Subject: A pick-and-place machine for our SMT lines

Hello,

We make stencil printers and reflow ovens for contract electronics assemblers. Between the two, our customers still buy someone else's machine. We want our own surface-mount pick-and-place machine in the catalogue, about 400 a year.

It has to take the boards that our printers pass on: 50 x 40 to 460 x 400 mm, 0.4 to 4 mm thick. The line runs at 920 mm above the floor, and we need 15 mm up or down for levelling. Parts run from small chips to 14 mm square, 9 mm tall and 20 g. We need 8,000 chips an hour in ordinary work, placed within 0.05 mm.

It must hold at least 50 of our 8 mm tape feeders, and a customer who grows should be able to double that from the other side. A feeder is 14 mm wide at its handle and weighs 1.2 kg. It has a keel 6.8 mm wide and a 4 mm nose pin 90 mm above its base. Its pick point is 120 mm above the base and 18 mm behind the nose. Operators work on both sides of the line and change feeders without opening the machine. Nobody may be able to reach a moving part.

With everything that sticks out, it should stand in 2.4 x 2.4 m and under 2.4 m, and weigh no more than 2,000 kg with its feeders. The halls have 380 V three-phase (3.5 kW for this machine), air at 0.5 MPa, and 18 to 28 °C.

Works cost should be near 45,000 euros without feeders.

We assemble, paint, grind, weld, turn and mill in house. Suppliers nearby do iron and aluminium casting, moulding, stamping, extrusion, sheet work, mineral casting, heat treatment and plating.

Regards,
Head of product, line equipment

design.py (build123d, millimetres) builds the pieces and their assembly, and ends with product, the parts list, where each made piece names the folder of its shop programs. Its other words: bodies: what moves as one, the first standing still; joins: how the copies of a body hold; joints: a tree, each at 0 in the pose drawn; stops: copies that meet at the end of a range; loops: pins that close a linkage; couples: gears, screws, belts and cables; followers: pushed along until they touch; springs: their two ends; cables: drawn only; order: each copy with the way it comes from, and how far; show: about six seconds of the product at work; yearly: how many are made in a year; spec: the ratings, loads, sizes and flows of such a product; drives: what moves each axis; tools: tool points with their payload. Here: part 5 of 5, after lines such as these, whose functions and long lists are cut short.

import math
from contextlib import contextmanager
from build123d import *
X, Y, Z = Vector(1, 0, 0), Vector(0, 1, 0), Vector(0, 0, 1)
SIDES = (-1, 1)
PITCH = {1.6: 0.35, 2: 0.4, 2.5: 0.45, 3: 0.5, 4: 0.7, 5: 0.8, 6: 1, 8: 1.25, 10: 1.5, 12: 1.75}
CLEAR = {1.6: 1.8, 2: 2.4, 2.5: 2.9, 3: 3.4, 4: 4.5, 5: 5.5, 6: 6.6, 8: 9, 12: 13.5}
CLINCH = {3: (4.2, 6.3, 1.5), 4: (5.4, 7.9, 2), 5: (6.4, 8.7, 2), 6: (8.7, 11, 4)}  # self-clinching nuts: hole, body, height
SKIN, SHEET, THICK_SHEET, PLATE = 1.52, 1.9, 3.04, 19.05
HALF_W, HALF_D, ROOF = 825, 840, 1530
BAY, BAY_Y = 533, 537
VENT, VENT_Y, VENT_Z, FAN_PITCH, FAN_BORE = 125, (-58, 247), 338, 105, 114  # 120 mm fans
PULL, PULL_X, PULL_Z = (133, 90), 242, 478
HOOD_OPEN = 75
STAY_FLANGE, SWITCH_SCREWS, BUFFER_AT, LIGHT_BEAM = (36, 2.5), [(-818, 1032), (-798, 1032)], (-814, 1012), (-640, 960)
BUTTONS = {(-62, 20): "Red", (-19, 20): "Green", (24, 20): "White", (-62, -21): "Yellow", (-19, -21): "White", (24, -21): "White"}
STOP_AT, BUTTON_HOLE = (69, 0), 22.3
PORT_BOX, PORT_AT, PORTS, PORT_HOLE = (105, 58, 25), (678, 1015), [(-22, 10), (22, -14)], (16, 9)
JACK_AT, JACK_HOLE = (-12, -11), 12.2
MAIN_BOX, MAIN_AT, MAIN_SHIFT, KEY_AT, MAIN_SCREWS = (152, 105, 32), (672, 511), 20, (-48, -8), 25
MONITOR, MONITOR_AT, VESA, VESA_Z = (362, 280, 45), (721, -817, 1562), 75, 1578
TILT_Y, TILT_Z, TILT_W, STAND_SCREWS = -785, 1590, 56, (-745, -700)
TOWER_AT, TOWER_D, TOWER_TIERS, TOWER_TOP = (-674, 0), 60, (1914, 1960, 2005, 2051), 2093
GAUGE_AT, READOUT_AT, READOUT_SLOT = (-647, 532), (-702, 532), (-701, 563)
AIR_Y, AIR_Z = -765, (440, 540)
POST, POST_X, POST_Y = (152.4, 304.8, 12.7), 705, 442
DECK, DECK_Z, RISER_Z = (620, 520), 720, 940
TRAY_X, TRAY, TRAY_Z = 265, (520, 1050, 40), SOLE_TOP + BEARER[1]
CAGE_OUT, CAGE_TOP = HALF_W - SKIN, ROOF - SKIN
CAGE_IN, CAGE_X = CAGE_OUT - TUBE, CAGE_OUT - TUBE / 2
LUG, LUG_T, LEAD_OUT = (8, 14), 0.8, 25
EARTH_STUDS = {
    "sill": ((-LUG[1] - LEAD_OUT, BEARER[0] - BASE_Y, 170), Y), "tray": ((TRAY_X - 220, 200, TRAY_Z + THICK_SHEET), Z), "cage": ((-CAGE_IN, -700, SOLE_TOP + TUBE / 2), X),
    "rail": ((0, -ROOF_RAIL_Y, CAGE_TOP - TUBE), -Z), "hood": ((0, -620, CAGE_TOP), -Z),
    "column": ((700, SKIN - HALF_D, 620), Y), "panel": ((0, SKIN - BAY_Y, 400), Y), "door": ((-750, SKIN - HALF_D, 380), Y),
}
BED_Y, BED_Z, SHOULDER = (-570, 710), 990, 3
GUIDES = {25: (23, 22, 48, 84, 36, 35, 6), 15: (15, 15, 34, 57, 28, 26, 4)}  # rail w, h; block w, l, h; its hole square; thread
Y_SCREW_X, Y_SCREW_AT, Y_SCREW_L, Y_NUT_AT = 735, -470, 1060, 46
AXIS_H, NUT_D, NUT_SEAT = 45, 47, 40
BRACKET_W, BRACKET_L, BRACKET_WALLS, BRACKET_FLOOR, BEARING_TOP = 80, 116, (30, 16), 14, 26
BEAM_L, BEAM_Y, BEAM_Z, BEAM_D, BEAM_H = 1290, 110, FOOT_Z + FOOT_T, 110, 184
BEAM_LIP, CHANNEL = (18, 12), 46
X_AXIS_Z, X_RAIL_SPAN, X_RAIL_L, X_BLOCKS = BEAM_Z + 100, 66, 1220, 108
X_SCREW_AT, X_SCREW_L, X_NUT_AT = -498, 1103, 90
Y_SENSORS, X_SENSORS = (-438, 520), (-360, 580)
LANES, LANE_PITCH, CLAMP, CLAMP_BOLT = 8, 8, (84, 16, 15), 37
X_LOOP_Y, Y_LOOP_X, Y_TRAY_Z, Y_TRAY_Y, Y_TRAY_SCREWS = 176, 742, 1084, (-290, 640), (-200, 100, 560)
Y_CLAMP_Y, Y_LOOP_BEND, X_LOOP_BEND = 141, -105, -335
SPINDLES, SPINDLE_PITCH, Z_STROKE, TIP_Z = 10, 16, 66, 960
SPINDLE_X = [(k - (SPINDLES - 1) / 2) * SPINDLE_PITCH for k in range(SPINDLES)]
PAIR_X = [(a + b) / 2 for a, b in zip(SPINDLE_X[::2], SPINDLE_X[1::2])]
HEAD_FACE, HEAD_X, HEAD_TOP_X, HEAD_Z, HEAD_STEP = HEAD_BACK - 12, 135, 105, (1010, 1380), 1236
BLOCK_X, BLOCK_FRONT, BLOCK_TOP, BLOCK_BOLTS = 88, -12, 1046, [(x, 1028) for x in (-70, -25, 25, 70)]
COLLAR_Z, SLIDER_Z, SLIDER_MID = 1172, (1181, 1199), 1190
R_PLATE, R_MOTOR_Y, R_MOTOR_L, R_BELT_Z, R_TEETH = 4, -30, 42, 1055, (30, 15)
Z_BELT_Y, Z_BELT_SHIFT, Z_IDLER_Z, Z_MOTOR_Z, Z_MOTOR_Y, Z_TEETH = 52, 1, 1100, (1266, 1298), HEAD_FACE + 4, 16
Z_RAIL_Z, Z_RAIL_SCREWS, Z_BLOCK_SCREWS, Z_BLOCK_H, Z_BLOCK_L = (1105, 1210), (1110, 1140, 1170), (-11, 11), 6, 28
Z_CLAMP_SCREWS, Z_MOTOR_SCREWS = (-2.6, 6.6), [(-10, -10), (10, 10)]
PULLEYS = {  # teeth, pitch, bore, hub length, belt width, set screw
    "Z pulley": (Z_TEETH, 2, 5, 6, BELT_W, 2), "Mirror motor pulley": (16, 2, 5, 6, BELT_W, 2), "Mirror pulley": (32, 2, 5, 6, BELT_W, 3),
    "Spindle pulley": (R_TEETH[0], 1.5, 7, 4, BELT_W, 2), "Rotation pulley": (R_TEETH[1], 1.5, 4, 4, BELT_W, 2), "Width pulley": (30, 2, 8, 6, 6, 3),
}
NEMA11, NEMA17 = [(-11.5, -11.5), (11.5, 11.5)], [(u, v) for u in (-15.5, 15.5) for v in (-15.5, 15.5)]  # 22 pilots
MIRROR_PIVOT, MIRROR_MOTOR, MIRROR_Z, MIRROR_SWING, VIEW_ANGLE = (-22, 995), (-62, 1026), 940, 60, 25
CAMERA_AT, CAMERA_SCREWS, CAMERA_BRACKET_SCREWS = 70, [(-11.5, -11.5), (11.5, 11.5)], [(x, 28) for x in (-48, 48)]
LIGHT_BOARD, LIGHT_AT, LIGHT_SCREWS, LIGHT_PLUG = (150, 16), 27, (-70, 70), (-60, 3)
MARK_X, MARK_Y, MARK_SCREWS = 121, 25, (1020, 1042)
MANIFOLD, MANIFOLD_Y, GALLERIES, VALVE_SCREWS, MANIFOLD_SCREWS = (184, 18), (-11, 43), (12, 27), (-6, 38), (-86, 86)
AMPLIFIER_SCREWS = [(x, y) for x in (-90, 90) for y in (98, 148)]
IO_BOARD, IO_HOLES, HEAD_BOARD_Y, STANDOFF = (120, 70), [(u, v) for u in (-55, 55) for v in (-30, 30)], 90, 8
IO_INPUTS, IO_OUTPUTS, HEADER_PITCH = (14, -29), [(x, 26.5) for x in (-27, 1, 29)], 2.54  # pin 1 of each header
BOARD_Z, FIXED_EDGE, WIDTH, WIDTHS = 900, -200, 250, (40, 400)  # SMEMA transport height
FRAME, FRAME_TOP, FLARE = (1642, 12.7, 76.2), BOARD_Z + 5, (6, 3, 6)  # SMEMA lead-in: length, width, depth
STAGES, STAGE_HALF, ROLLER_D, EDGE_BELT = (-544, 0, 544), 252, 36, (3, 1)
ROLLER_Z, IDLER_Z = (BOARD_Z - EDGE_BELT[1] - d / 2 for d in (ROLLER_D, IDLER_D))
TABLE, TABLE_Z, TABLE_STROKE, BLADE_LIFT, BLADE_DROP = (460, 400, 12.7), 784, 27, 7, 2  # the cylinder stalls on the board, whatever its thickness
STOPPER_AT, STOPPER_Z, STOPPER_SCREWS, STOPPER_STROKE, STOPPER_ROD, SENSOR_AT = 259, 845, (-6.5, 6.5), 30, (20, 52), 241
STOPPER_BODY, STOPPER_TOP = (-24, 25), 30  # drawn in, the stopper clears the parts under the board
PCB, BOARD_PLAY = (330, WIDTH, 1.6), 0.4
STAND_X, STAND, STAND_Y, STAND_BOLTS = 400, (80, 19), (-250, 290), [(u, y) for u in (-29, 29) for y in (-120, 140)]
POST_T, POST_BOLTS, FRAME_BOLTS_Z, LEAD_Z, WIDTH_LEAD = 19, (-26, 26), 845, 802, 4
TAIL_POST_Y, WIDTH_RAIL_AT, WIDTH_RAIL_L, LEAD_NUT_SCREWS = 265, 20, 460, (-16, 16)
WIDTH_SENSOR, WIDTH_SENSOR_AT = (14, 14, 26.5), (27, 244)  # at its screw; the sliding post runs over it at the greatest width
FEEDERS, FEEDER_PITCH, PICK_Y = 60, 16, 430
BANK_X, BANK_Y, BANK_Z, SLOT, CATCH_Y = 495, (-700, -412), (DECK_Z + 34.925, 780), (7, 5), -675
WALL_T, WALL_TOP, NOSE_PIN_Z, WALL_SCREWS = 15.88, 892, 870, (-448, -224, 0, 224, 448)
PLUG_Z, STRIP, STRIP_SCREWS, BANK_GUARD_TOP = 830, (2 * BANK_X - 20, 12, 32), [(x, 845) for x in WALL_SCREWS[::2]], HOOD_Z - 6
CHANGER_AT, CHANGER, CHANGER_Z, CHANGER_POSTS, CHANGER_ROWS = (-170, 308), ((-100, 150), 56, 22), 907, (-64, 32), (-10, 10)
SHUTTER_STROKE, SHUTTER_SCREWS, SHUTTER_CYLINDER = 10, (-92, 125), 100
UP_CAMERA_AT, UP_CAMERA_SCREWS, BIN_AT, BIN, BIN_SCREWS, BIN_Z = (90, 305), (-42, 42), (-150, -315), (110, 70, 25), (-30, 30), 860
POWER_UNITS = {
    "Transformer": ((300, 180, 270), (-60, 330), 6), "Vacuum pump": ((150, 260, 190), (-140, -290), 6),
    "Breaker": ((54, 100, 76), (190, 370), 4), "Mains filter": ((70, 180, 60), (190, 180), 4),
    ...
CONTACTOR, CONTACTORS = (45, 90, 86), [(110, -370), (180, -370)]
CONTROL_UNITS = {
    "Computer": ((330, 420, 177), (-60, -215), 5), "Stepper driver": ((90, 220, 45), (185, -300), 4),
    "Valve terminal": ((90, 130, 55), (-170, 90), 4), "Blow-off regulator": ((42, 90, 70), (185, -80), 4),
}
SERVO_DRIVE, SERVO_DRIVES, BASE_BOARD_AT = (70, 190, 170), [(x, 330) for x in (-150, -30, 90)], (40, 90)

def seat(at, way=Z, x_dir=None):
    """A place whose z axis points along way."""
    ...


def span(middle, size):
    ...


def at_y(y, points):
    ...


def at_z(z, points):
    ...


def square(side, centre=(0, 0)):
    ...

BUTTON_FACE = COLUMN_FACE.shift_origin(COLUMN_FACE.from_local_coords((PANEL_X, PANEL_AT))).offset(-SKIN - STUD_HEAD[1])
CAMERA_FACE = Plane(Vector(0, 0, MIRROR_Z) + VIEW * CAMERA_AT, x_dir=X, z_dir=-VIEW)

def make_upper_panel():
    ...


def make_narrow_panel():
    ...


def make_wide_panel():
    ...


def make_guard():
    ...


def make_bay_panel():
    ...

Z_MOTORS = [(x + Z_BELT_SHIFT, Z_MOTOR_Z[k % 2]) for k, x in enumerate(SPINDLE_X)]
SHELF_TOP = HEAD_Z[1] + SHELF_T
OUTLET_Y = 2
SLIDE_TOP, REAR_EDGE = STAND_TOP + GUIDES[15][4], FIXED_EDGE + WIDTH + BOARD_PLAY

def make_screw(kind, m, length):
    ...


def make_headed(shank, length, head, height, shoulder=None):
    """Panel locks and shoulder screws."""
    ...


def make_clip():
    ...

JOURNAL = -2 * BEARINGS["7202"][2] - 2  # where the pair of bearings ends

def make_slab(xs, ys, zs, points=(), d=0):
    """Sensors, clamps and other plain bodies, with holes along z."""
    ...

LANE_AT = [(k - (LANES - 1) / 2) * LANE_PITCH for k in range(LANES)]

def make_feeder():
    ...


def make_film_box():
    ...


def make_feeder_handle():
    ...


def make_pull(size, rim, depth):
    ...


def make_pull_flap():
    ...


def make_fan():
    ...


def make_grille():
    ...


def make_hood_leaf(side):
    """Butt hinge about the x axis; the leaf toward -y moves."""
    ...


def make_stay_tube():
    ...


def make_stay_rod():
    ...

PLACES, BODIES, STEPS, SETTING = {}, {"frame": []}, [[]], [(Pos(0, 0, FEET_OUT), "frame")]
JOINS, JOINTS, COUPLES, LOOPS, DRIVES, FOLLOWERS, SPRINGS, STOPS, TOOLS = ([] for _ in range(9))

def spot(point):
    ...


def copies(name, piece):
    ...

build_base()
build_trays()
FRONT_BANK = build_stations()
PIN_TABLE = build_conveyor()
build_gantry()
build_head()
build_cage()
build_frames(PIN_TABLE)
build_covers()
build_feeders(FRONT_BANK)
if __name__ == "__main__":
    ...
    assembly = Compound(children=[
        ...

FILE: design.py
        *copies("Hood hinge leaf", make_hood_leaf(-1)),  # Hood hinge leaf
        *copies("Gas spring rod", make_stay_rod()),  # Gas spring rod
        *copies("Gas spring", make_stay_tube()),  # Gas spring
        *copies("E clip", make_clip()),  # E clip
        *copies("Beam sender", make_slab((-15, 15), (-7, 7), (0, 12), [(0, 0)], CLEAR[4])),  # Beam sender
        *copies("Beam receiver", make_slab((-15, 15), (-7, 7), (0, 12), [(0, 0)], CLEAR[4])),  # Beam receiver
        *copies("Wide panel", make_wide_panel()),  # Wide panel
        *copies("Fan", make_fan()),  # Fan
        *copies("Grille", make_grille()),  # Grille
        *copies("Narrow panel", make_narrow_panel()),  # Narrow panel
        *copies("Upper panel", make_upper_panel()),  # Upper panel
        *copies("Guard", make_guard()),  # Guard
        *copies("Bay panel", make_bay_panel()),  # Bay panel
        *copies("Panel lock", make_headed(6, 10, 22, 4)),  # Panel lock
        *copies("Pocket pull", make_pull(PULL, 6, 24)),  # Pocket pull
        *copies("Pull flap", make_pull_flap()),  # Pull flap
        *copies("Feeder", make_feeder()),  # Feeder
        *copies("Feeder handle", make_feeder_handle()),  # Feeder handle
        *copies("Film box", make_film_box()),  # Film box
        *copies("Button screw M3x8", make_screw("Button screw", 3, 8)),  # Button screw M3x8
        *copies("Button screw M4x8", make_screw("Button screw", 4, 8)),  # Button screw M4x8
        *copies("Button screw M4x12", make_screw("Button screw", 4, 12)),  # Button screw M4x12
        *copies("Button screw M6x10", make_screw("Button screw", 6, 10)),  # Button screw M6x10
        *copies("Button screw M6x12", make_screw("Button screw", 6, 12)),  # Button screw M6x12
        *copies("Flat screw M3x16", make_screw("Flat screw", 3, 16)),  # Flat screw M3x16
        *copies("Flat screw M6x20", make_screw("Flat screw", 6, 20)),  # Flat screw M6x20
        *copies("Screw M1.6x6", make_screw("Screw", 1.6, 6)),  # Screw M1.6x6
        *copies("Screw M2x5", make_screw("Screw", 2, 5)),  # Screw M2x5
        *copies("Screw M2x8", make_screw("Screw", 2, 8)),  # Screw M2x8
        *copies("Screw M2x10", make_screw("Screw", 2, 10)),  # Screw M2x10
        *copies("Screw M2.5x6", make_screw("Screw", 2.5, 6)),  # Screw M2.5x6
        *copies("Screw M2.5x8", make_screw("Screw", 2.5, 8)),  # Screw M2.5x8
        *copies("Screw M2.5x12", make_screw("Screw", 2.5, 12)),  # Screw M2.5x12
        *copies("Screw M3x10", make_screw("Screw", 3, 10)),  # Screw M3x10
        *copies("Screw M3x14", make_screw("Screw", 3, 14)),  # Screw M3x14
        *copies("Screw M3x22", make_screw("Screw", 3, 22)),  # Screw M3x22
        *copies("Screw M3x30", make_screw("Screw", 3, 30)),  # Screw M3x30
        *copies("Screw M3x35", make_screw("Screw", 3, 35)),  # Screw M3x35
        *copies("Screw M4x10", make_screw("Screw", 4, 10)),  # Screw M4x10
        *copies("Screw M4x12", make_screw("Screw", 4, 12)),  # Screw M4x12
        *copies("Screw M4x14", make_screw("Screw", 4, 14)),  # Screw M4x14
        *copies("Screw M4x16", make_screw("Screw", 4, 16)),  # Screw M4x16
        *copies("Screw M4x20", make_screw("Screw", 4, 20)),  # Screw M4x20
        *copies("Screw M4x25", make_screw("Screw", 4, 25)),  # Screw M4x25
        *copies("Screw M4x50", make_screw("Screw", 4, 50)),  # Screw M4x50
        *copies("Screw M5x10", make_screw("Screw", 5, 10)),  # Screw M5x10
        *copies("Screw M5x16", make_screw("Screw", 5, 16)),  # Screw M5x16
        *copies("Screw M5x20", make_screw("Screw", 5, 20)),  # Screw M5x20
        *copies("Screw M6x10", make_screw("Screw", 6, 10)),  # Screw M6x10
        *copies("Screw M6x16", make_screw("Screw", 6, 16)),  # Screw M6x16
        *copies("Screw M6x20", make_screw("Screw", 6, 20)),  # Screw M6x20
        *copies("Screw M6x25", make_screw("Screw", 6, 25)),  # Screw M6x25
        *copies("Screw M6x30", make_screw("Screw", 6, 30)),  # Screw M6x30
        *copies("Screw M6x45", make_screw("Screw", 6, 45)),  # Screw M6x45
        *copies("Screw M6x60", make_screw("Screw", 6, 60)),  # Screw M6x60
        *copies("Screw M8x20", make_screw("Screw", 8, 20)),  # Screw M8x20
        *copies("Screw M8x25", make_screw("Screw", 8, 25)),  # Screw M8x25
        *copies("Screw M8x30", make_screw("Screw", 8, 30)),  # Screw M8x30
        *copies("Screw M8x35", make_screw("Screw", 8, 35)),  # Screw M8x35
        *copies("Screw M8x50", make_screw("Screw", 8, 50)),  # Screw M8x50
        *copies("Screw M8x70", make_screw("Screw", 8, 70)),  # Screw M8x70
        *copies("Screw M12x40", make_screw("Screw", 12, 40)),  # Screw M12x40
        *copies("Set screw M2x2.5", make_screw("Set screw", 2, 2.5)),  # Set screw M2x2.5
        *copies("Set screw M3x5", make_screw("Set screw", 3, 5)),  # Set screw M3x5
        *copies("Set screw M10x10", make_screw("Set screw", 10, 10)),  # Set screw M10x10
    ])


# Made pieces by material and finish

WHITE, GREY, BLACK = "#dfe3e8 paint", "#6d7683 paint", "#26282b paint"
MADE = {
    ("mild steel S235", BLACK): "Sole, Post, Post cap, Sill, Cross girder, Side girder, Deck, Bay bar, Bottom rail, Mouth rail, Waist rail, Top rail, Lower post, Upper post, Mouth post, Roof rail, Left bed, Right bed",
    ("mild steel S235", "blackened steel"): "Tail block, Y tail block, Bearing retainer",
    ("mild steel S235", "zinc steel"): "Cage spacer, Pin table, Belt runner",
    ("mild steel S235", WHITE): "Column pin, Shelf bar",
    ("structural steel S355", WHITE): "Shelf, Left gusset, Right gusset",
    ("mild steel S235", GREY): "Hood pin",
    ("steel DC01", WHITE): "Air column, Plain column, Mains column, Upper column, Console column, Upper panel, Narrow panel, Wide panel, Guard, Roof, Tower plate, Air door, Port box, Isolator box, Inlet box, Monitor stand, Monitor plate",
    ("steel DC01", GREY): "Hood, Bay panel, Bank guard",
    ("steel DC01", "#b4bfd2 paint"): "Button plate",
    ("steel DC01", BLACK): "Window strip, Cable arm, Cable tray, Camera bracket",
    ("galvanised steel DX51D", "zinc steel"): "Power tray, Control tray, Air bracket",
    ("aluminium 5052-H32", BLACK): "Head cover",
    ("aluminium 6061-T6", "black anodised aluminium"): "Beam, Beam foot, Motor bracket, Y nut seat, X nut seat, Head plate, Spindle block, Rotation plate, Left cheek, Right cheek, Mirror arm, Mirror carrier, Camera mount, Head shelf, Conveyor frame, Conveyor stand, Fixed post, Tail post, Sliding post, Nozzle rack",
    ("aluminium 6061-T6", "aluminium"): "Slider, Belt clamp, Manifold, Drive roller, Bearing spacer, Spindle collar, Feeder plate, Feeder wall, Feeder bearer, Stop block",
    ("stainless steel 303", "stainless steel"): "Sleeve, Nozzle holder, Mirror shaft",
    ("stainless steel 420", "stainless steel"): "Nozzle, Wide nozzle, Fine nozzle",
    ("stainless steel 304", "stainless steel"): "Top strip, Clamp blade, Shutter, Reject bin, Tape chute",
    ("spring steel", "steel"): "Return spring, Cushion spring",
    ("PC", "#101012 plastic"): "Window",
    ("FR4", "green"): "IO board, Light board",
}


def threads(points, way, m, length, male=False, pitch=None):
    return [{"male": male, "d": m, "pitch": pitch or PITCH[m], "from": list(Vector(p)), "to": list(Vector(p) + way * length)} for p in points]


def unit(name, material, *parts):
    """The pieces of a bought unit, each as name, finish, grams and, if it has any, threads."""
    return {piece: {"bought": name, "material": material, "finish": finish, "grams": grams, **({"threads": more[0]} if more else {})} for piece, finish, grams, *more in parts}


def timing_pulley(teeth, pitch, bore, hub, width, m):
    return {"bought": f"timing pulley {pitch}GT {teeth} teeth, bore {bore}", "material": "aluminium", "finish": "aluminium", "threads": threads([(bore / 2 + 2, 0, -(hub + 1) / 2)], -X, m, 2)}


ORIGIN, DARK, STEEL = [(0, 0, 0)], "black plastic", "steel"
BARREL = threads(ORIGIN, -Z, 22, 16, True, 1)
BOUGHT = {
    **unit("levelling foot M30x185, pad 115", STEEL, ("Foot", "black paint", 1900, threads([(0, 0, 48)], Z, 30, 137, True, 3.5))),
    **unit("weld nut M30", STEEL, ("Weld nut M30", BLACK, 220, threads(ORIGIN, Z, 30, 24, pitch=3.5))),
    **unit("thin nut M30", STEEL, ("Lock nut M30", "black paint", 130, threads(ORIGIN, Z, 30, 15, pitch=3.5))),
    **unit("three-phase transformer 4 kVA, 200 to 415 V in, 200 V out", STEEL, ("Transformer", "grey paint", 52000)),
    **unit("dry vacuum pump 200 V 400 W, -0.08 MPa, with thermal protector", "aluminium", ("Vacuum pump", "grey paint", 14000)),
    **unit("transformer protection breaker 3 pole, set to 6.3 A", "PA6", ("Breaker", "light grey plastic", 400)),
    **unit("circuit breakers for the 200 V branches, 4 to 16 A", "PA6", ("Branch breakers", "light grey plastic", 750)),
    **unit("fuse block, 6 ways for 24 V, 1 to 6 A, and 2 ways for 48 V, 8 and 12 A", "PA6", ("Fuse block", "light grey plastic", 160)),
    **unit("earth terminal block, 10 ways, bonded to its foot", "brass", ("Earth block", "#7fb52a plastic", 200)),
    **unit("crimp ring lug M4", "copper", ("Earth lug", "nickel", 1)),
    **unit("precision air regulator, set to 0.015 MPa", "aluminium", ("Blow-off regulator", "aluminium", 300)),
    **unit("feeder supply strip, 60 sockets, 24 V 4 A", "PBT-GF30", ("Feeder strip", DARK, 600)),
    **unit("safety light barrier, sender 24 V", "PBT-GF30", ("Beam sender", DARK, 12)),
    **unit("safety light barrier, receiver 24 V", "PBT-GF30", ("Beam receiver", DARK, 12)),
    **unit("urethane buffer block with steel sleeve", "TPU", ("Hood buffer", DARK, 14)),
    **unit("mains filter 3 phase 20 A", STEEL, ("Mains filter", "zinc steel", 1400)),
    **unit("power supply 24 V 14 A", "aluminium", ("Logic supply", "aluminium", 1100)),
    **unit("power supply 48 V 21 A", "aluminium", ("Axis supply", "aluminium", 2000)),
    **unit("safety relay, two channels, 24 V", "PA6", ("Safety relay", "yellow plastic", 200)),
    **unit("contactor 3 pole 25 A, coil 24 V", "PA6", ("Contactor", "light grey plastic", 400)),
    **unit("industrial computer with motion and vision cards, 200 V 300 W", STEEL, ("Computer", "grey paint", 14000)),
    **unit("stepper driver, 8 axes, 48 V 2 A", "aluminium", ("Stepper driver", "black paint", 800)),
    **unit("valve terminal, 5 solenoid valves 24 V 0.35 W", "aluminium", ("Valve terminal", "aluminium", 700)),
    **unit("servo drive 200 V 1 kW, 18 A peak", "aluminium", ("Servo drive", DARK, 1900)),
    **unit("spacer 3.2 x 6 x 8", "PA6", ("Board spacer", "white plastic", 0.2)),
    **unit("compact air cylinder 50 x 30, spring return", "aluminium", ("Lift cylinder", "aluminium", 480), ("Lift rod", "chrome", 150, threads([(0, 0, TABLE_Z - DECK_Z)], -Z, 6, 15))),
    **unit("air cylinder 12 x 10, spring return", "aluminium", ("Small cylinder", "aluminium", 35), ("Small rod", "chrome", 12, threads([(0, *STOPPER_ROD)], -Z, 3, 7.5))),
    **unit("air cylinder 12 x 30, spring return", "aluminium", ("Stopper cylinder", "aluminium", 60), ("Stopper rod", "chrome", 11, threads([(0, STOPPER_ROD[0], STOPPER_TOP)], -Z, 3, 7.5))),
    **unit("flanged ball bush LMF16", STEEL, ("Ball bush", STEEL, 120)),
    **unit("hardened and ground linear shaft 16 x 125, one end tapped M6", STEEL, ("Table post", "chrome", 195, threads(ORIGIN, -Z, 6, 13))),
    **unit("board support pin with pot magnet", STEEL, ("Support pin", STEEL, 50)),
    **unit("linear guide 25", STEEL, ("Y rail", STEEL, 4100), ("Guide block 25", STEEL, 590, threads(at_z(GUIDES[25][4], square(GUIDES[25][5])), -Z, 6, 9))),
    **unit("linear guide 15", STEEL, ("X rail", STEEL, 1810), ("Width rail", STEEL, 690), ("Guide block 15", STEEL, 200, threads(at_z(GUIDES[15][4], square(GUIDES[15][5])), -Z, 4, 9))),
    **unit("miniature linear guide 5 x 105", STEEL, ("Z rail", STEEL, 13), ("Z block", STEEL, 6, threads([(0, HEAD_FACE - Z_BLOCK_H, SLIDER_MID + z) for z in Z_BLOCK_SCREWS], Y, 2, 2.3))),
    **unit("lead screw stepper motor NEMA 17, 2 A 0.6 N m, Tr12x4", STEEL, ("Width motor", "black paint", 380, threads(at_y(TAIL_POST_Y + POST_T, NEMA17), Y, 3, 5)), ("Motor lead screw", STEEL, 450), ("Motor lead nut", "bronze", 70)),
    **unit("lead screw Tr12x4 with nut", STEEL, ("Idle lead screw", STEEL, 440), ("Idle lead nut", "bronze", 70)),
    **unit("stepper motor NEMA 17, 1.7 A 0.45 N m", STEEL, ("Belt motor", "black paint", 310, threads(at_z(0, NEMA17), -Z, 3, 5)), ("Belt motor shaft", STEEL, 9)),
    **unit("stepper motor NEMA 11, 1 A 0.06 N m, with absolute encoder", STEEL, ("Small stepper", "black paint", 120, threads(at_z(0, NEMA11), -Z, 2.5, 5)), ("Small stepper shaft", STEEL, 4.4)),
    **unit("servo motor 48 V 30 W 0.095 N m with encoder", STEEL, ("Z servo", "black paint", 160, threads(at_z(0, Z_MOTOR_SCREWS), -Z, 2.5, 5)), ("Z servo shaft", STEEL, 13)),
    **unit("servo motor 48 V 30 W 0.095 N m with absolute encoder", STEEL, ("Mirror servo", "black paint", 160, threads(at_z(0, Z_MOTOR_SCREWS), -Z, 2.5, 5)), ("Mirror servo shaft", STEEL, 13)),
    **unit("servo motor 200 V 1 kW 3.18 N m with 17 bit encoder", STEEL, ("Y servo", "black paint", 2800), ("Y servo shaft", STEEL, 200)),
    **unit("servo motor 200 V 750 W 2.39 N m with 17 bit encoder", STEEL, ("X servo", "black paint", 2150), ("X servo shaft", STEEL, 200)),
    **unit("ground ball screw 25 x 25, C3", STEEL, ("Y ball screw", STEEL, 3900, threads([(0, 0, JOURNAL)], -Z, 15, 14, True, 1)), ("Y ball nut", STEEL, 750)),
    **unit("ground ball screw 20 x 25, C3", STEEL, ("X ball screw", STEEL, 2700, threads([(0, 0, JOURNAL)], -Z, 15, 14, True, 1)), ("X ball nut", STEEL, 800)),
    **unit("bearing lock nut M15x1", STEEL, ("Bearing lock nut", "blackened steel", 13, threads(ORIGIN, Z, 15, 8, pitch=1))),
    **unit("disc coupling 44 x 50 with clamp hubs 12 and 19", "aluminium", ("Coupling", "aluminium", 170)),
    **unit("angular contact ball bearing 7202", STEEL, ("Bearing 7202 outer", STEEL, 32), ("Bearing 7202 inner", STEEL, 14)),
    **unit("thin ball bearing 6700", STEEL, ("Bearing 6700 outer", STEEL, 1.3), ("Bearing 6700 inner", STEEL, 0.7)),
    **unit("hollow ball spline 4 x 205, with ground ends and keyway", STEEL, ("Spline shaft", STEEL, 17), ("Spline nut", STEEL, 4)),
    **unit("dog point set screw ISO 4028 M2x3", STEEL, ("Dog screw", STEEL, 0.05, threads(ORIGIN, -Z, 2, 2.25, True))),
    **unit("ceramic nozzle tip, bore 0.16", "ceramic", ("Ceramic tip", DARK, 0.07)),
    **unit("urethane buffer block 44 x 20 x 30, 95 Shore A, with steel seat", "TPU", ("Bumper", "orange plastic", 40)),
    **unit("flat proximity sensor 24 V, range 4 on any metal", "PBT-GF30", ("Limit sensor", DARK, 10)),
    **unit("upright proximity sensor 24 V, range 4 on any metal", "PBT-GF30", ("Width sensor", DARK, 15)),
    **unit("photoelectric sensor 24 V", "PBT-GF30", ("Board sensor", DARK, 15)),
    **unit("flat cable clamp, 8 ways", "PA6", ("Cable clamp", DARK, 20)),
    **{name: timing_pulley(*sizes) for name, sizes in PULLEYS.items()},
    **unit("idler pulley 9.7 with ball bearing", STEEL, ("Z idler", "aluminium", 2), ("Z idler hub", STEEL, 2)),
    **unit("idler pulley 16 with ball bearing", "aluminium", ("Belt idler", "aluminium", 2), ("Belt idler hub", STEEL, 2)),
    **unit("timing belt 2GT 364 x 4", "rubber", ("Short Z belt", "black rubber", 2)),
    **unit("timing belt 2GT 428 x 4", "rubber", ("Long Z belt", "black rubber", 2)),
    **unit("timing belt 2GT 150 x 4", "rubber", ("Mirror belt", "black rubber", 1)),
    **unit("timing belt 2GT 1660 x 6", "rubber", ("Width belt", "black rubber", 13)),
    **unit("timing belt 1.5GT 114 x 4", "rubber", ("Rotation belt", "black rubber", 1)),
    **unit("antistatic stretch belt 1100 x 3 x 1", "rubber", ("Edge belt", "green rubber", 4)),
    **unit("shoulder screw 6 x 1.8, M4x12", STEEL, ("Shoulder screw", STEEL, 3, threads(ORIGIN, -Z, 4, 11, True))),
    **unit("captive panel screw M6x10, head 22", STEEL, ("Panel lock", "chrome", 12, threads(ORIGIN, -Z, 6, 10, True))),
    **unit("hexagon pillar M6 x 165", "aluminium", ("Long pillar", "aluminium", 112, threads(ORIGIN, -Z, 6, 12, True) + threads([(0, 0, CHANGER_Z - CHANGER[2] - DECK_Z)], -Z, 6, 18))),
    **unit("hexagon pillar M6 x 140", "aluminium", ("Short pillar", "aluminium", 95, threads(ORIGIN, -Z, 6, 12, True) + threads([(0, 0, BIN_Z - DECK_Z)], -Z, 6, 18))),
    **unit("push-in fitting M5 for tube 4", "brass", ("Fitting M5", "nickel", 3, threads(ORIGIN, -Z, 5, 4, True))),
    **unit("push-in fitting M10 for tube 6", "brass", ("Fitting M10", "nickel", 9, threads(ORIGIN, -Z, 10, 8, True))),
    **unit("vacuum and blow-off valve pair with pressure sensor, 24 V 0.35 W", "PBT-GF30", ("Valve", "light grey plastic", 35)),
    **unit("amplifier for 11 servos and 5 steppers with camera hub, 48 V 15 A", "aluminium", ("Head amplifier", "black paint", 850, threads(at_z(HEAD_Z[1], AMPLIFIER_SCREWS), -Z, 4, 8))),

    **unit("camera 29 x 29 with lens, field 32 x 24, 24 V", "aluminium", ("Part camera", "black paint", 60, threads(at_z(0, CAMERA_SCREWS), -Z, 2.5, 6))),
    **unit("camera 29 x 29 with lens and ring light, 24 V", "aluminium", ("Mark camera", "black paint", 150, threads([(0, 14.5, z) for z in MARK_SCREWS], -Y, 4, 9))),
    **unit("upward camera with three-stage light, field 45, 24 V", "aluminium", ("Fixed camera", "black paint", 1200)),
    **unit("front-surface mirror 160 x 22 x 1.5", "glass", ("Mirror", "chrome", 13)),
    **unit("electric tape feeder 8 mm, 24 V", "aluminium", ("Feeder", "#7d8086 paint", 850), ("Feeder handle", DARK, 200), ("Film box", "#c9cbcd paint", 150)),
    **unit("filter regulator 0.7 MPa with gauge and 24 V pressure switch", "aluminium", ("Air unit", DARK, 900), ("Gauge dial", "white plastic", 10)),
    **unit("magnetic door catch", "PA6", ("Door catch", DARK, 25)),
    **unit("concealed weld-on hinge", "mild steel S235", ("Door hinge", "zinc steel", 55), ("Door hinge leaf", "zinc steel", 25)),
    **unit("torque hinge 60 x 76, 6 N m", STEEL, ("Hood hinge", "zinc steel", 85), ("Hood hinge leaf", "zinc steel", 70)),
    **unit("gas spring 8/18, 65 N", STEEL, ("Gas spring", "black paint", 110), ("Gas spring rod", "chrome", 160)),
    **unit("double-sided acrylic foam glazing tape 8 x 0.8", "foam", ("Glazing tape", "black rubber", 5)),
    **unit("safety plunger switch, two contacts, 24 V", "PA6", ("Hood switch", "red plastic", 50)),
    **unit("snap-in finger pull 52 x 30", "ABS", ("Door pull", DARK, 8)),
    **unit("snap-in pocket pull 133 x 90", "ABS", ("Pocket pull", DARK, 60), ("Pull flap", "#b9c0c2 plastic", 15)),
    **unit("snap-in USB socket", "ABS", ("USB socket", DARK, 5)),
    **unit("round socket M12, 8 pins", "brass", ("Pendant socket", "nickel", 18, threads(ORIGIN, -Z, 12, 12, True, 1))),
    **unit("ring nut M12x1", "brass", ("Ring nut M12", "nickel", 2, threads(ORIGIN, Z, 12, 3, pitch=1))),
    **unit("ring nut M22x1", "PA6", ("Ring nut M22", DARK, 3, threads(ORIGIN, Z, 22, 6, pitch=1))),
    **unit("push button 22 mm, 24 V", "PA6", ("Button bezel", "chrome", 20, BARREL), *((f"{colour} button", colour.lower() + " plastic", 2) for colour in ("Red", "Green", "White", "Yellow"))),
    **unit("emergency stop button 22 mm, two contacts, 24 V", "PA6", ("Stop collar", "yellow plastic", 35, BARREL), ("Stop mushroom", "red plastic", 15)),
    **unit("key switch 22 mm, 24 V", "brass", ("Key switch", "chrome", 50, BARREL)),
    **unit("bulkhead gland M22", "PA6", ("Inlet gland", DARK, 15, BARREL)),
    **unit("snap-in cable bushing 25", "PA6", ("Grommet", DARK, 2)),
    **unit("isolator switch 3 pole 415 V 32 A", "PA6", ("Isolator", "light grey plastic", 200, threads([(s * MAIN_SCREWS, s * MAIN_SCREWS, 0) for s in SIDES], -Z, 4, 10))),
    **unit("padlockable isolator handle", "PA6", ("Isolator plate", "yellow plastic", 35), ("Isolator knob", "red plastic", 40)),
    **unit("fan 120 x 25, 24 V 4 W", "PBT-GF30", ("Fan", DARK, 180, threads(at_z(0, square(FAN_PITCH)), -Z, 4, 25))),
    **unit("fan grille with filter 125", "ABS", ("Grille", DARK, 50)),
    **unit("monitor 17 inch, VESA 75, 24 V 25 W", "ABS", ("Monitor", "#d9dbdd plastic", 3200, threads(at_z(0, square(VESA, (0, VESA_Z - MONITOR_AT[2]))), Z, 4, 9)), ("Screen", "#c8dcea plastic", 500)),
    **unit("compact cordless keyboard", "ABS", ("Keyboard", "#e4e4e2 plastic", 450)),
    **unit("cordless mouse", "ABS", ("Mouse", DARK, 90)),
    **unit("signal tower 60 mm with buzzer, 24 V", "PC", ("Tower pole", "#e2e5e9 plastic", 420, threads([(0, 0, ROOF)], -Z, 22, 16, True, 1)), ("Green tier", "green plastic", 60), ("Amber tier", "orange plastic", 60), ("Red tier", "red plastic", 60), ("Tower buzzer", "#cfd2d8 plastic", 60)),
    **unit("weld stud M4x10", "mild steel S235", ("Weld stud M4x10", STEEL, 1.4, threads(ORIGIN, Z, 4, 10, True))),
    **unit("weld stud M4x12", "mild steel S235", ("Weld stud M4x12", STEEL, 1.6, threads(ORIGIN, Z, 4, 12, True))),
    "Circuit board": {"bought": "printed board with solder paste", "material": "FR4", "finish": "green plastic", "grams": 250, "prop": True},
    "Nut M4": {"bought": "ISO4032 M4"}, "E clip": {"bought": "DIN6799 6"}, "O ring": {"bought": "ORING 4x1"}, "Stop pin": {"bought": "ISO2338 4x14"},
    **{f"Clinch nut M{m}": {"bought": f"CLINCH M{m}"} for m in CLINCH},
    **{f"Bearing {name} {which}": {"bought": f"BEARING {name}"} for name in ("6202", "608", "685", "684") for which in ("outer", "inner")},
    **{piece: {"bought": f"{standard} {piece.split()[-1]}"} for piece in PLACES for kind, standard in (("Screw", "ISO4762"), ("Button screw", "ISO7380"), ("Flat screw", "ISO10642"), ("Set screw", "ISO4026")) if piece.startswith(kind + " M")},
}

# Cables and air lines

CABLES, LOOM_X, LOOM_Z, DROP_Y = [], 585, range(548, 594, 9), 745
MAINS, MOTOR, SIGNAL, AIR, EARTH = "black rubber", "orange plastic", "grey plastic", "blue plastic", "#7fb52a plastic"
CORES = ("red plastic", "black plastic")  # single leads; the thicker cables have several cores, with earth where they carry mains
RESET = 2  # the button that resets the safety relay


def cable(d, finish, *legs):
    """Each leg is a body and its straight runs, which bend at four diameters; between two legs the cable hangs free."""
    through = []
    for body, path in legs:
        path = [Vector(b) for a, b in zip([None] + path, path) if a is None or (Vector(a) - Vector(b)).length > 1]
        for k, (a, b) in enumerate(zip(path, path[1:])):
            way = (b - a).normalized()
            bend = way * min(4 * d, 0.48 * (b - a).length)
            through += [[body, [round(v, 1) for v in spot(p)], [round(v, 3) for v in way]] for p in (a + bend * (k > 0), b - bend * (k < len(path) - 2))]
    CABLES.append({"d": d, "finish": finish, "through": through})


def terminal(name, k=0, at=None):
    """The way down to an electrical unit's terminal k, counted from its middle."""
    side, units = (-1, POWER_UNITS) if name in (*POWER_UNITS, "Contactor") else (1, CONTROL_UNITS)
    (_, d, h), (x, y) = units[name][:2] if name in units else ({"Contactor": CONTACTOR, "Servo drive": SERVO_DRIVE}[name], at)
    y, z = {"Transformer": (y, h), "Vacuum pump": (y + 70 * (k > 0) - 70 * (k <= 0), h)}.get(name, (y - d / 2 + 21, h - 14))
    return [(side * TRAY_X + x + 10 * k, y, TRAY_Z + THICK_SHEET + z)]


def io_plug(x, y):
    return [(TRAY_X + BASE_BOARD_AT[0] + x, BASE_BOARD_AT[1] + y, TRAY_Z + THICK_SHEET + STANDOFF + 1.6)]


def header_pin(header, n):
    return header[0] + HEADER_PITCH * ((n - 1) // 2), header[1] + HEADER_PITCH * ((n - 1) % 2)


def io_input(n):
    """Pins 1 to 10 are inputs, 11 and 12 give 24 V."""
    return io_plug(*header_pin(IO_INPUTS, n))


def loom(start, end):
    """Joins two ways under the deck; one that lies in a corner column comes in between bay and post."""
    z, halves = LOOM_Z[len(CABLES) % len(LOOM_Z)], []
    for path in (start, end):
        x, y, _ = path[-1]
        gate = [(math.copysign(LOOM_X, x), y, z), (math.copysign(LOOM_X, x), math.copysign(POST_Y, y), z)] if abs(y) > BAY_Y else []
        halves.append([*path, (x, y, z), *gate])
    (ax, ay, _), (bx, by, _) = halves[0][-1], halves[1][-1]
    return halves[0] + [(ax, by, z)] * (min(abs(ax - bx), abs(ay - by)) > 80) + halves[1][::-1]


def wire(d, finish, start, end):
    cable(d, finish, ("frame", loom(start, end)))


def half_turned(path):
    return [(-x, -y, z) for x, y, z in path]


def wire_supplies():
    (x, z), wall = MAIN_AT, MAIN_BOX[2] + SKIN - HALF_D
    gland = lambda u: half_turned([(x + u, wall, z), (x + u, -660, z)])
    isolator = lambda u: [(x + MAIN_SHIFT + u, wall + 65, z - 30), (x + MAIN_SHIFT + u, -660, z - 30)]
    first, second = (lambda k, at=at: terminal("Contactor", k, at) for at in CONTACTORS)
    wire(12, MAINS, gland(-KEY_AT[0]), isolator(16))
    wire(5, EARTH, gland(-KEY_AT[0]), terminal("Earth block", -4))
    wire(6, SIGNAL, gland(KEY_AT[0]), terminal("Computer", 1))  # SMEMA and network
    for start, end in ((isolator(-16), terminal("Breaker", 2)), (terminal("Breaker", -2), terminal("Mains filter", 2)), (terminal("Mains filter", -2), terminal("Transformer", 12)), (terminal("Transformer", 8), terminal("Branch breakers", 4)), (terminal("Branch breakers", 2), first(-1)), (first(1), second(-1))):
        wire(10, MAINS, start, end)
    for k, end in enumerate((terminal("Logic supply", -4), terminal("Computer", -15), terminal("Vacuum pump", -1))):
        wire(7, MAINS, terminal("Branch breakers", -2 * k), end)
    for end in [terminal("Servo drive", -3, at) for at in SERVO_DRIVES] + [terminal("Axis supply", -5)]:
        wire(7, MAINS, second(1.5), end)
    wire(8, MAINS, terminal("Axis supply", 2), terminal("Fuse block", 4.5))
    wire(6, MAINS, terminal("Fuse block", 3.6), terminal("Stepper driver", -4))
    wire(6, MAINS, terminal("Logic supply", 2), terminal("Fuse block", -4))
    strip = [(x, BANK_Y[1] + WALL_T + STRIP[1] / 2, PLUG_Z) for x in (STRIP[0] / 2, LOOM_X - 15)]
    strip.append((LOOM_X - 15, -250, PLUG_Z))
    for k, end in enumerate((terminal("Safety relay", -0.7), io_plug(-53.5, 18), strip, half_turned(strip))):
        wire(5, MAINS, terminal("Fuse block", k - 3), end)
    for end in (first(0), second(0), terminal("Valve terminal", 4)):
        wire(4, SIGNAL, terminal("Safety relay", 0.7), end)
    for k, end in enumerate([terminal("Servo drive", -1.5, at) for at in SERVO_DRIVES] + [terminal("Stepper driver", 4), io_plug(-53, -18)]):
        wire(5, SIGNAL, terminal("Computer", k - 12), end)
    wire(6, SIGNAL, io_plug(*header_pin(IO_OUTPUTS[0], 5)), terminal("Valve terminal", -4))
    for y in VENT_Y:
        fan = [(25 - CAGE_OUT, y, VENT_Z), (-LOOM_X, y, VENT_Z)]
        for path in (fan, half_turned(fan)):
            wire(4, MAINS, path, terminal("Fuse block", 1))
    regulator = lambda y: [(GAUGE_AT[0] + 27, y, GAUGE_AT[1]), (-LOOM_X, y, GAUGE_AT[1]), (-LOOM_X, y, 650), (-LOOM_X, -680, 650)]
    wire(8, AIR, gland(0), regulator(AIR_Y - 45))
    wire(8, AIR, regulator(AIR_Y - 30), terminal("Valve terminal", -3))
    wire(6, AIR, terminal("Valve terminal", 3), terminal("Blow-off regulator", -1))
    wire(4, SIGNAL, regulator(AIR_Y - 15), io_input(10))
    wire(4, SIGNAL, [(x + KEY_AT[0], wall + 28.5, z + KEY_AT[1]), (x + KEY_AT[0], -700, z + KEY_AT[1])], terminal("Safety relay", 0))


def wire_earths():
    def lug(name, rise=30):
        """Out of the lug's barrel, and up from the sheet."""
        foot, way = EARTH_STUDS[name]
        return [tuple((seat(foot, way) * Pos(u, 0, v)).position) for u, v in ((LUG[1], 3), (LUG[1] + LEAD_OUT, 3), (LUG[1] + LEAD_OUT, rise))]

    for k, path in enumerate([lug("sill"), lug("tray"), lug("cage", 100), *(place(lug(*at)) for at in (("column", 130), ("panel", 140)) for place in (list, half_turned))]):
        wire(4, EARTH, path, terminal("Earth block", k - 3))
    cable(3, EARTH, ("air door", lug("door", 20)), ("frame", lug("cage", 40)[::-1]))
    for end, place in (("front", list), ("rear", half_turned)):
        cable(3, EARTH, (end + " hood", place(lug("hood", 50))), ("frame", place(lug("rail", 20))[::-1]))


def wire_consoles():
    behind = lambda at, depth: tuple(BUTTON_FACE.from_local_coords((*at, -depth)))
    port = lambda at, depth: [(PORT_AT[0] + at[0], y, PORT_AT[1] + at[1]) for y in (PORT_BOX[2] - HALF_D + depth, -DROP_Y)]
    bushing, socket = MONITOR_AT[0] - 70, MONITOR_AT[2] - 72
    screen = [(bushing, y, z) for y, z in ((MONITOR_AT[1] - 18, socket), (-795, socket), (-795, ROOF + 45), (STAND_SCREWS[0], ROOF + 45))]
    switch = [(x, y, SWITCH_SCREWS[1][1]) for x, y in ((BAY - 10, SWITCH_SCREWS[1][0] + 8), (BAY - 10, -670), (LOOM_X, -670))]
    barrier = lambda side: [(side * x, y, LIGHT_BEAM[1]) for x, y in ((BAY - 6, LIGHT_BEAM[0] + 15), (BAY - 6, -555), (LOOM_X, -555))]
    for n, place in enumerate((list, half_turned)):
        for k, at in enumerate(BUTTONS):
            for pole, finish in zip(SIDES, CORES):
                tag = (at[0] + 4 * pole, at[1])
                end = terminal("Safety relay", 0.3 * pole) if k == RESET else io_input(k + 1 if pole > 0 else 11 + n)
                wire(1.5, finish, place([behind(tag, 30), behind(tag, 48 + 6 * (k < 3))]), end)
        wire(5, "yellow plastic", place([behind(STOP_AT, 30), behind(STOP_AT, 60)]), terminal("Safety relay", 0))
        for path in (switch, *map(barrier, SIDES)):
            wire(4, "yellow plastic", place(path), terminal("Safety relay", 0))
        wire(7, MAINS, place(screen), terminal("Computer", 14 - n))
        for k, path in enumerate([port(at, 18) for at in PORTS] + [port(JACK_AT, 30)]):
            wire(4, MAINS, place(path), terminal("Computer", 6 + 3 * n + k))
    wire(6, SIGNAL, [(*TOWER_AT, 1799), (*TOWER_AT, 1478), (-775, TOWER_AT[1], 1478), (-775, DROP_Y, 1478)], io_plug(*header_pin(IO_OUTPUTS[2], 5)))


def wire_conveyor():
    low, plug_z, plug_y = DECK_Z + 30, ROLLER_Z - 23, FRAME[1] + 36.5

    def down(x, y, z, u):
        """To a cable way in the deck; over the cover frame's rail it turns inward first."""
        level = min(z, 832) if abs(x) > CAGE_IN else low
        return [(x, y, z), (x, y, level), (math.copysign(550 if abs(x) > 500 else 90, x) + u, y, level)]

    for k, x in enumerate(STAGES):
        wire(5, MOTOR, down(x - STAGE_HALF, FIXED_EDGE - plug_y, plug_z, 0), terminal("Stepper driver", k - 3))
        wire(4, SIGNAL, down(x + SENSOR_AT, FIXED_EDGE + 7, STOPPER_Z - 12, 0), io_input(7 + k))
        port = (x + STOPPER_AT, FIXED_EDGE, STOPPER_Z + STOPPER_BODY[0] + 4)
        wire(4, AIR, [port, *down(port[0], FIXED_EDGE - 28, port[2], -14)], terminal("Valve terminal", k - 2))
        way, y = math.copysign(510 + 15 * k, STAGE_HALF - x), REAR_EDGE + plug_y
        moving = [(STAGE_HALF - x, y, plug_z), (STAGE_HALF - x, y, 832), (way, y, 832), (way, y, 790)]
        cable(5, MOTOR, ("width", moving), ("frame", loom([(way, -60, LOOM_Z[-1] + 20)], terminal("Stepper driver", k))))
    back, (u, v) = TAIL_POST_Y + POST_T + 40, WIDTH_SENSOR_AT
    wire(5, MOTOR, [(STAND_X + 21, back, LEAD_Z), (560, back, LEAD_Z), (560, 230, LEAD_Z)], terminal("Stepper driver", 3))
    wire(4, SIGNAL, [(x, v - WIDTH_SENSOR[1], low) for x in (STAND_X + u + WIDTH_SENSOR[0] / 2, 495)], io_input(3))
    wire(6, AIR, [(0, 32, low), (0, 222, low)], terminal("Valve terminal", 1))
    x = CHANGER_AT[0] + SHUTTER_CYLINDER
    wire(4, AIR, [(x - 10, CHANGER_AT[1], CHANGER_Z - CHANGER[2] - 28), (x - 10, CHANGER_AT[1], low), (x - 10, 222, low)], terminal("Valve terminal", 2))
    wire(6, SIGNAL, [(UP_CAMERA_AT[0], UP_CAMERA_AT[1] - 25, low), (UP_CAMERA_AT[0], 222, low)], terminal("Computer", -5))


def wire_gantry():
    plug_y, plug_z = Y_SCREW_AT - BRACKET_L - 80, BED_Z + AXIS_H + 44
    for side, at in zip(SIDES, SERVO_DRIVES):
        for d, finish, u, k in ((8, MOTOR, -7, 1), (6, SIGNAL, 7, 2.5)):
            x = side * Y_SCREW_X + u
            wire(d, finish, [(x, plug_y, plug_z), (x, plug_y, plug_z + 40), (x, plug_y - 60, plug_z + 40)], terminal("Servo drive", k, at))
        for y, x in zip(Y_SENSORS, (784, 778)):
            wire(4, SIGNAL, [(side * u, v, BED_Z + 2.5) for u, v in ((Y_SCREW_X + 9, y), (x, y), (x, DROP_Y - 15))], terminal("Servo drive", 0, at))
    low, high, beam, shelf = Y_TRAY_Z + CLAMP[2] / 2, BEAM_Z + BEAM_H + THICK_SHEET + CLAMP[2] / 2, BEAM_Z + BEAM_H + CLAMP[2] / 2, SHELF_TOP + CLAMP[2] / 2

    def y_loop(lane, source):
        x = Y_LOOP_X + LANE_AT[lane]
        return ("frame", loom([(x, Y_LOOP_BEND, low), (x, DROP_Y + 8 * lane, low)], source)[::-1]), x

    outlet = lambda y, out: [(out, y, SHELF_TOP + MANIFOLD[1] / 2), (MANIFOLD[0] / 2 + 11, y, SHELF_TOP + MANIFOLD[1] / 2)]
    to_head = [
        (6, AIR, terminal("Blow-off regulator", 1), lambda y: [(132, y, shelf), *outlet(GALLERIES[1], 132)]),
        (6, "white plastic", terminal("Vacuum pump", 1), lambda y: [(140, y, shelf), *outlet(GALLERIES[0], 140)]),
        (6, SIGNAL, terminal("Fuse block", 2), lambda y: [(45, y, shelf), (45, y, shelf + 48), (-53.5, HEAD_BOARD_Y + 18, shelf + 48), (-53.5, HEAD_BOARD_Y + 18, SHELF_TOP + STANDOFF + 1.6)]),
        (6, SIGNAL, terminal("Computer", -3), lambda y: [(56, y, shelf), (56, y, 1345), (56, 150, 1345)]),
        (7, MAINS, terminal("Fuse block", 2.8), lambda y: [(72, y, shelf), (72, y, 1338), (72, 150, 1338)]),
    ]
    for lane, (d, finish, source, ending) in enumerate(to_head):
        (fixed, x), y = y_loop(lane, source), X_LOOP_Y + LANE_AT[lane + 3]
        along = [(x, Y_LOOP_BEND, high), (x, y, high), (500, y, high), (400, y, beam), (X_LOOP_BEND, y, beam)]
        cable(d, finish, fixed, ("y", along), ("x", [(X_LOOP_BEND, y, shelf), *ending(y)]))
    for u in span(0, 2 * CLAMP_BOLT):  # each loop lies in a drag chain, of which the side bands are drawn
        x, y = Y_LOOP_X + u, X_LOOP_Y + u
        y_run, x_run = (Y_CLAMP_Y - CLAMP[1] / 2, Y_LOOP_BEND), (-CLAMP[1] / 2, X_LOOP_BEND)
        cable(12, DARK, ("frame", [(x, v, low) for v in y_run]), ("y", [(x, v, high) for v in y_run[::-1]]))
        cable(12, DARK, ("y", [(v, y, beam) for v in x_run]), ("x", [(v, y, shelf) for v in x_run[::-1]]))
    plug_x, floor = X_SCREW_AT - BRACKET_L - 65, BEAM_Y + AXIS_H - 2.5
    for lane, d, finish, k in ((5, 7, MOTOR, 1), (6, 6, SIGNAL, 2.5)):
        (fixed, x), y, u = y_loop(lane, terminal("Servo drive", k, SERVO_DRIVES[2])), BEAM_Y + BEAM_D + 8 * lane - 34, plug_x + 66 - 12 * lane
        cable(d, finish, fixed, ("y", [(x, Y_LOOP_BEND, high), (x, y, high), (u, y, high), (u, 30, high), (u, 30, X_AXIS_Z), (u, BEAM_Y - 44, X_AXIS_Z)]))
    (fixed, x), top = y_loop(7, terminal("Servo drive", 0, SERVO_DRIVES[2])), X_AXIS_Z + CHANNEL - 4
    cable(4, SIGNAL, fixed, ("y", [(x, Y_LOOP_BEND, high), (x, 248, high), (x, 248, top), (x, floor, top), (X_SENSORS[1], floor, top), (X_SENSORS[1], floor, X_AXIS_Z + 14)]))
    cable(4, SIGNAL, ("y", [(X_SENSORS[1] - 9, floor, X_AXIS_Z), (X_SENSORS[0] + 9, floor, X_AXIS_Z)]))


def wire_head():
    under, board = HEAD_Z[1] - 55, SHELF_TOP + STANDOFF + 1.6
    on_head = lambda d, finish, path: cable(d, finish, ("x", path))
    for n, (x, (motor_x, motor_z)) in enumerate(zip(SPINDLE_X, Z_MOTORS), 1):
        for finish, back in ((MOTOR, 64.5), (SIGNAL, 68.5)):
            on_head(3, finish, [(motor_x, Z_MOTOR_Y + back, z) for z in (motor_z + 14.5, under)])
        vacuum = 2 * ((n - 1) % 4) + 1
        for k, (number, finish) in enumerate(zip((9 + n % 2, vacuum, vacuum + 1), (*CORES, "white plastic"))):  # 24 V, vacuum coil, blow-off coil
            u, v = header_pin(IO_OUTPUTS[(n - 1) // 4], number)
            tag, pin = x + 2 * (k - 1), (u, HEAD_BOARD_Y + v)
            on_head(1.2, finish, [(tag, VALVE_SCREWS[1] - 4, board + 32), (tag, 55, board + 32), (*pin, board + 32), (*pin, board)])
        bow = [(x, OUTLET_Y, SHELF_TOP - 11), (x, OUTLET_Y, 1350), (x, -75, 1320), (x, -75, 1285)]
        cable(4, "white plastic", ("x", bow), (f"z{n}", [(x, 0, SLIDER_Z[1] + v) for v in (25, 11)]))
    plugs = [(x, R_MOTOR_Y - 15, BLOCK_TOP - R_MOTOR_L) for x in PAIR_X] + [(BLOCK_X - 66.5, MIRROR_MOTOR[0], MIRROR_MOTOR[1] - 14.5)]
    for (x, y, z), lane in zip(plugs, (*PAIR_X[:2], -SPINDLE_PITCH, *PAIR_X[3:], SPINDLE_PITCH)):
        for finish, u in ((MOTOR, -2), (SIGNAL, 2)):
            on_head(3, finish, [(x + u, y, z), (x + u, y, 986), (x + u, -86, 986), (x + u, -86, 1070), (lane + u, -16, 1120), (lane + u, -16, 1342), (lane + u, 90, 1342)])
    for k, x in enumerate(PAIR_X):
        side, (_, y, z) = math.copysign(1, x), CAMERA_FACE.from_local_coords((0, 0, -50 - 5 * (k % 3)))
        edge, lane = side * (HEAD_X + 7), 55 - 5 * (k % 3)
        on_head(4, MAINS, [tuple(CAMERA_FACE.from_local_coords((x, 0, -32))), (x, y, z), (edge, y, z), (edge, lane, z), (edge, lane, 1350), (edge, 120 + 5 * k, 1350), (side * 100, 120 + 5 * k, 1350)])
    for side in SIDES:
        on_head(4, MAINS, [(side * MARK_X, MARK_Y, MARK_SCREWS[1] + 8), (side * MARK_X, MARK_Y, 1335), (side * MARK_X, 108, 1335), (side * 100, 108, 1335)])
    on_head(4, SIGNAL, [(-53, HEAD_BOARD_Y - 18, board), (-53, HEAD_BOARD_Y - 18, board + 24), (-24, 51, board + 24), (-24, 51, 1358), (-24, 90, 1358)])
    lamp = [tuple(CAMERA_FACE.from_local_coords((x, LIGHT_AT + LIGHT_PLUG[1], SHEET + STANDOFF + lift))) for x, lift in ((LIGHT_PLUG[0], 1.6), (LIGHT_PLUG[0], 14), (-103.2, 14))]
    on_head(4, SIGNAL, [*lamp, (-103.2, lamp[-1][1], 1280), (-114, lamp[-1][1], 1310), (-114, lamp[-1][1], 1365), (-114, 98, 1365), (-100, 98, 1365)])


# Rails
#   380 V three-phase, 6 A: inlet gland, isolator, 6.3 A breaker, filter, transformer. Earth: inlet gland, earth block, studs
#   200 V, 11 A, from the transformer through the branch breakers: computer (with the monitors), vacuum pump and 24 V supply; through both contactors, the servo drives and the 48 V supply
#   48 V, 21 A, through the fuse block: stepper driver (8 A), and through the Y and X loops the head's amplifier (12 A)
#   24 V, 14 A, through the fuse block: safety relay, both IO boards, feeder strips, fans; through the boards valves, lamps, buttons and sensors
#   Air at 0.5 MPa: inlet gland, regulator, valve terminal, cylinders; at 0.015 MPa the head's blow-off gallery. Vacuum from the pump to the other gallery
# Drivers and inputs
#   Y servos, their encoders and limit sensors: servo drives 1 and 2 (18 A peak), by cables down the corner columns
#   X servo, its encoder and limit sensors: servo drive 3, lanes 6 to 8 of the Y loop
#   Z and mirror servos and R steppers, all with encoders, cameras and light board: the head's amplifier, lanes 4 and 5 of the loops
#   Head valves, with an output for each coil, and their pressure sensors: the head's IO board, with 24 V by lane 3 and its bus from the amplifier; air and vacuum take lanes 1 and 2
#   Belt and width steppers: stepper driver. Board sensors, width sensor, pressure switch, buttons (front and rear in parallel), tower and valve terminal: the base's IO board
#   Stop buttons, hood switches, light barriers, key switch and reset: safety relay, which drops both contactors and vents the cylinders; the springs then lift the spindles
#   No axis has a brake: the drives short their motors
#   The feeders' bus and the valves' sensor leads run with their supply leads
wire_supplies()
wire_earths()
wire_consoles()
wire_conveyor()
wire_gantry()
wire_head()


def spindles(axis, value, which=range(1, SPINDLES + 1)):
    return {f"{axis}{n}": value for n in which}


def belts(turned):
    return {f"{which} {stage} belt": turned * way for which, way in (("front", 1), ("rear", -1)) for stage in ("entry", "work", "exit")}


DIP, PROPPED = TIP_Z - BOARD_Z - PCB[2] - 0.5, TABLE_STROKE - BLADE_LIFT + BLADE_DROP
SHOW = [
    ({"front hood": HOOD_OPEN, "work stopper": STOPPER_STROKE, **belts(720)}, 0.9),
    ({"table": PROPPED, "x": -20 * FEEDER_PITCH, "y": -PICK_Y}, 0.7),
    (spindles("z", BOARD_Z - TIP_Z), 0.3),
    (spindles("z", 0), 0.3),
    ({"mirror": MIRROR_SWING, "x": -140, "y": -260, **spindles("r", 45, range(1, SPINDLES, 2))}, 0.4),
    ({"mirror": 0, "x": 30, "y": -130, **spindles("r", 90, range(1, SPINDLES, 2))}, 0.4),
    (spindles("z", -DIP, range(1, 6)), 0.25),
    (spindles("z", 0), 0.25),
    ({"x": 130, "y": -10, **spindles("r", 180, range(1, SPINDLES, 2))}, 0.3),
    (spindles("z", -DIP, range(6, 11)), 0.25),
    (spindles("z", 0), 0.25),
    ({"x": 400, "y": PICK_Y, "table": 0, "work stopper": 0}, 0.8),
    ({"x": 0, "y": 0, "front hood": 0, "board": STAGES[-1], **belts(720 + math.degrees(2 * STAGES[-1] / ROLLER_D))}, 0.9),
]

SUCTION = {"of": "air", "bar": 0.8, "in": spot((SPINDLE_X[0], 0, TIP_Z + 8)), "out": spot((SPINDLE_X[0], 0, SLIDER_Z[1] + 2)), "bore": 0.8}

product = {
    "name": "SMT chip mounter, one gantry, ten spindles",
    "yearly": 400,
    "pieces": {**{name: {"folder": name.lower().replace(" ", "_"), "material": material, "finish": finish} for (material, finish), names in MADE.items() for name in names.split(", ")}, **BOUGHT},
    "bodies": BODIES, "joins": JOINS, "joints": JOINTS, "couples": COUPLES, "loops": LOOPS, "followers": FOLLOWERS, "springs": SPRINGS, "stops": STOPS,
    "drives": DRIVES, "tools": TOOLS, "cables": CABLES, "order": STEPS[0],
    "show": [{"move": move, "seconds": seconds} for move, seconds in SHOW],
    "spec": {"grams": 1655000 + FEEDERS * 1200, "volts": 380, "watts": 3500, "flows": [SUCTION]},
}
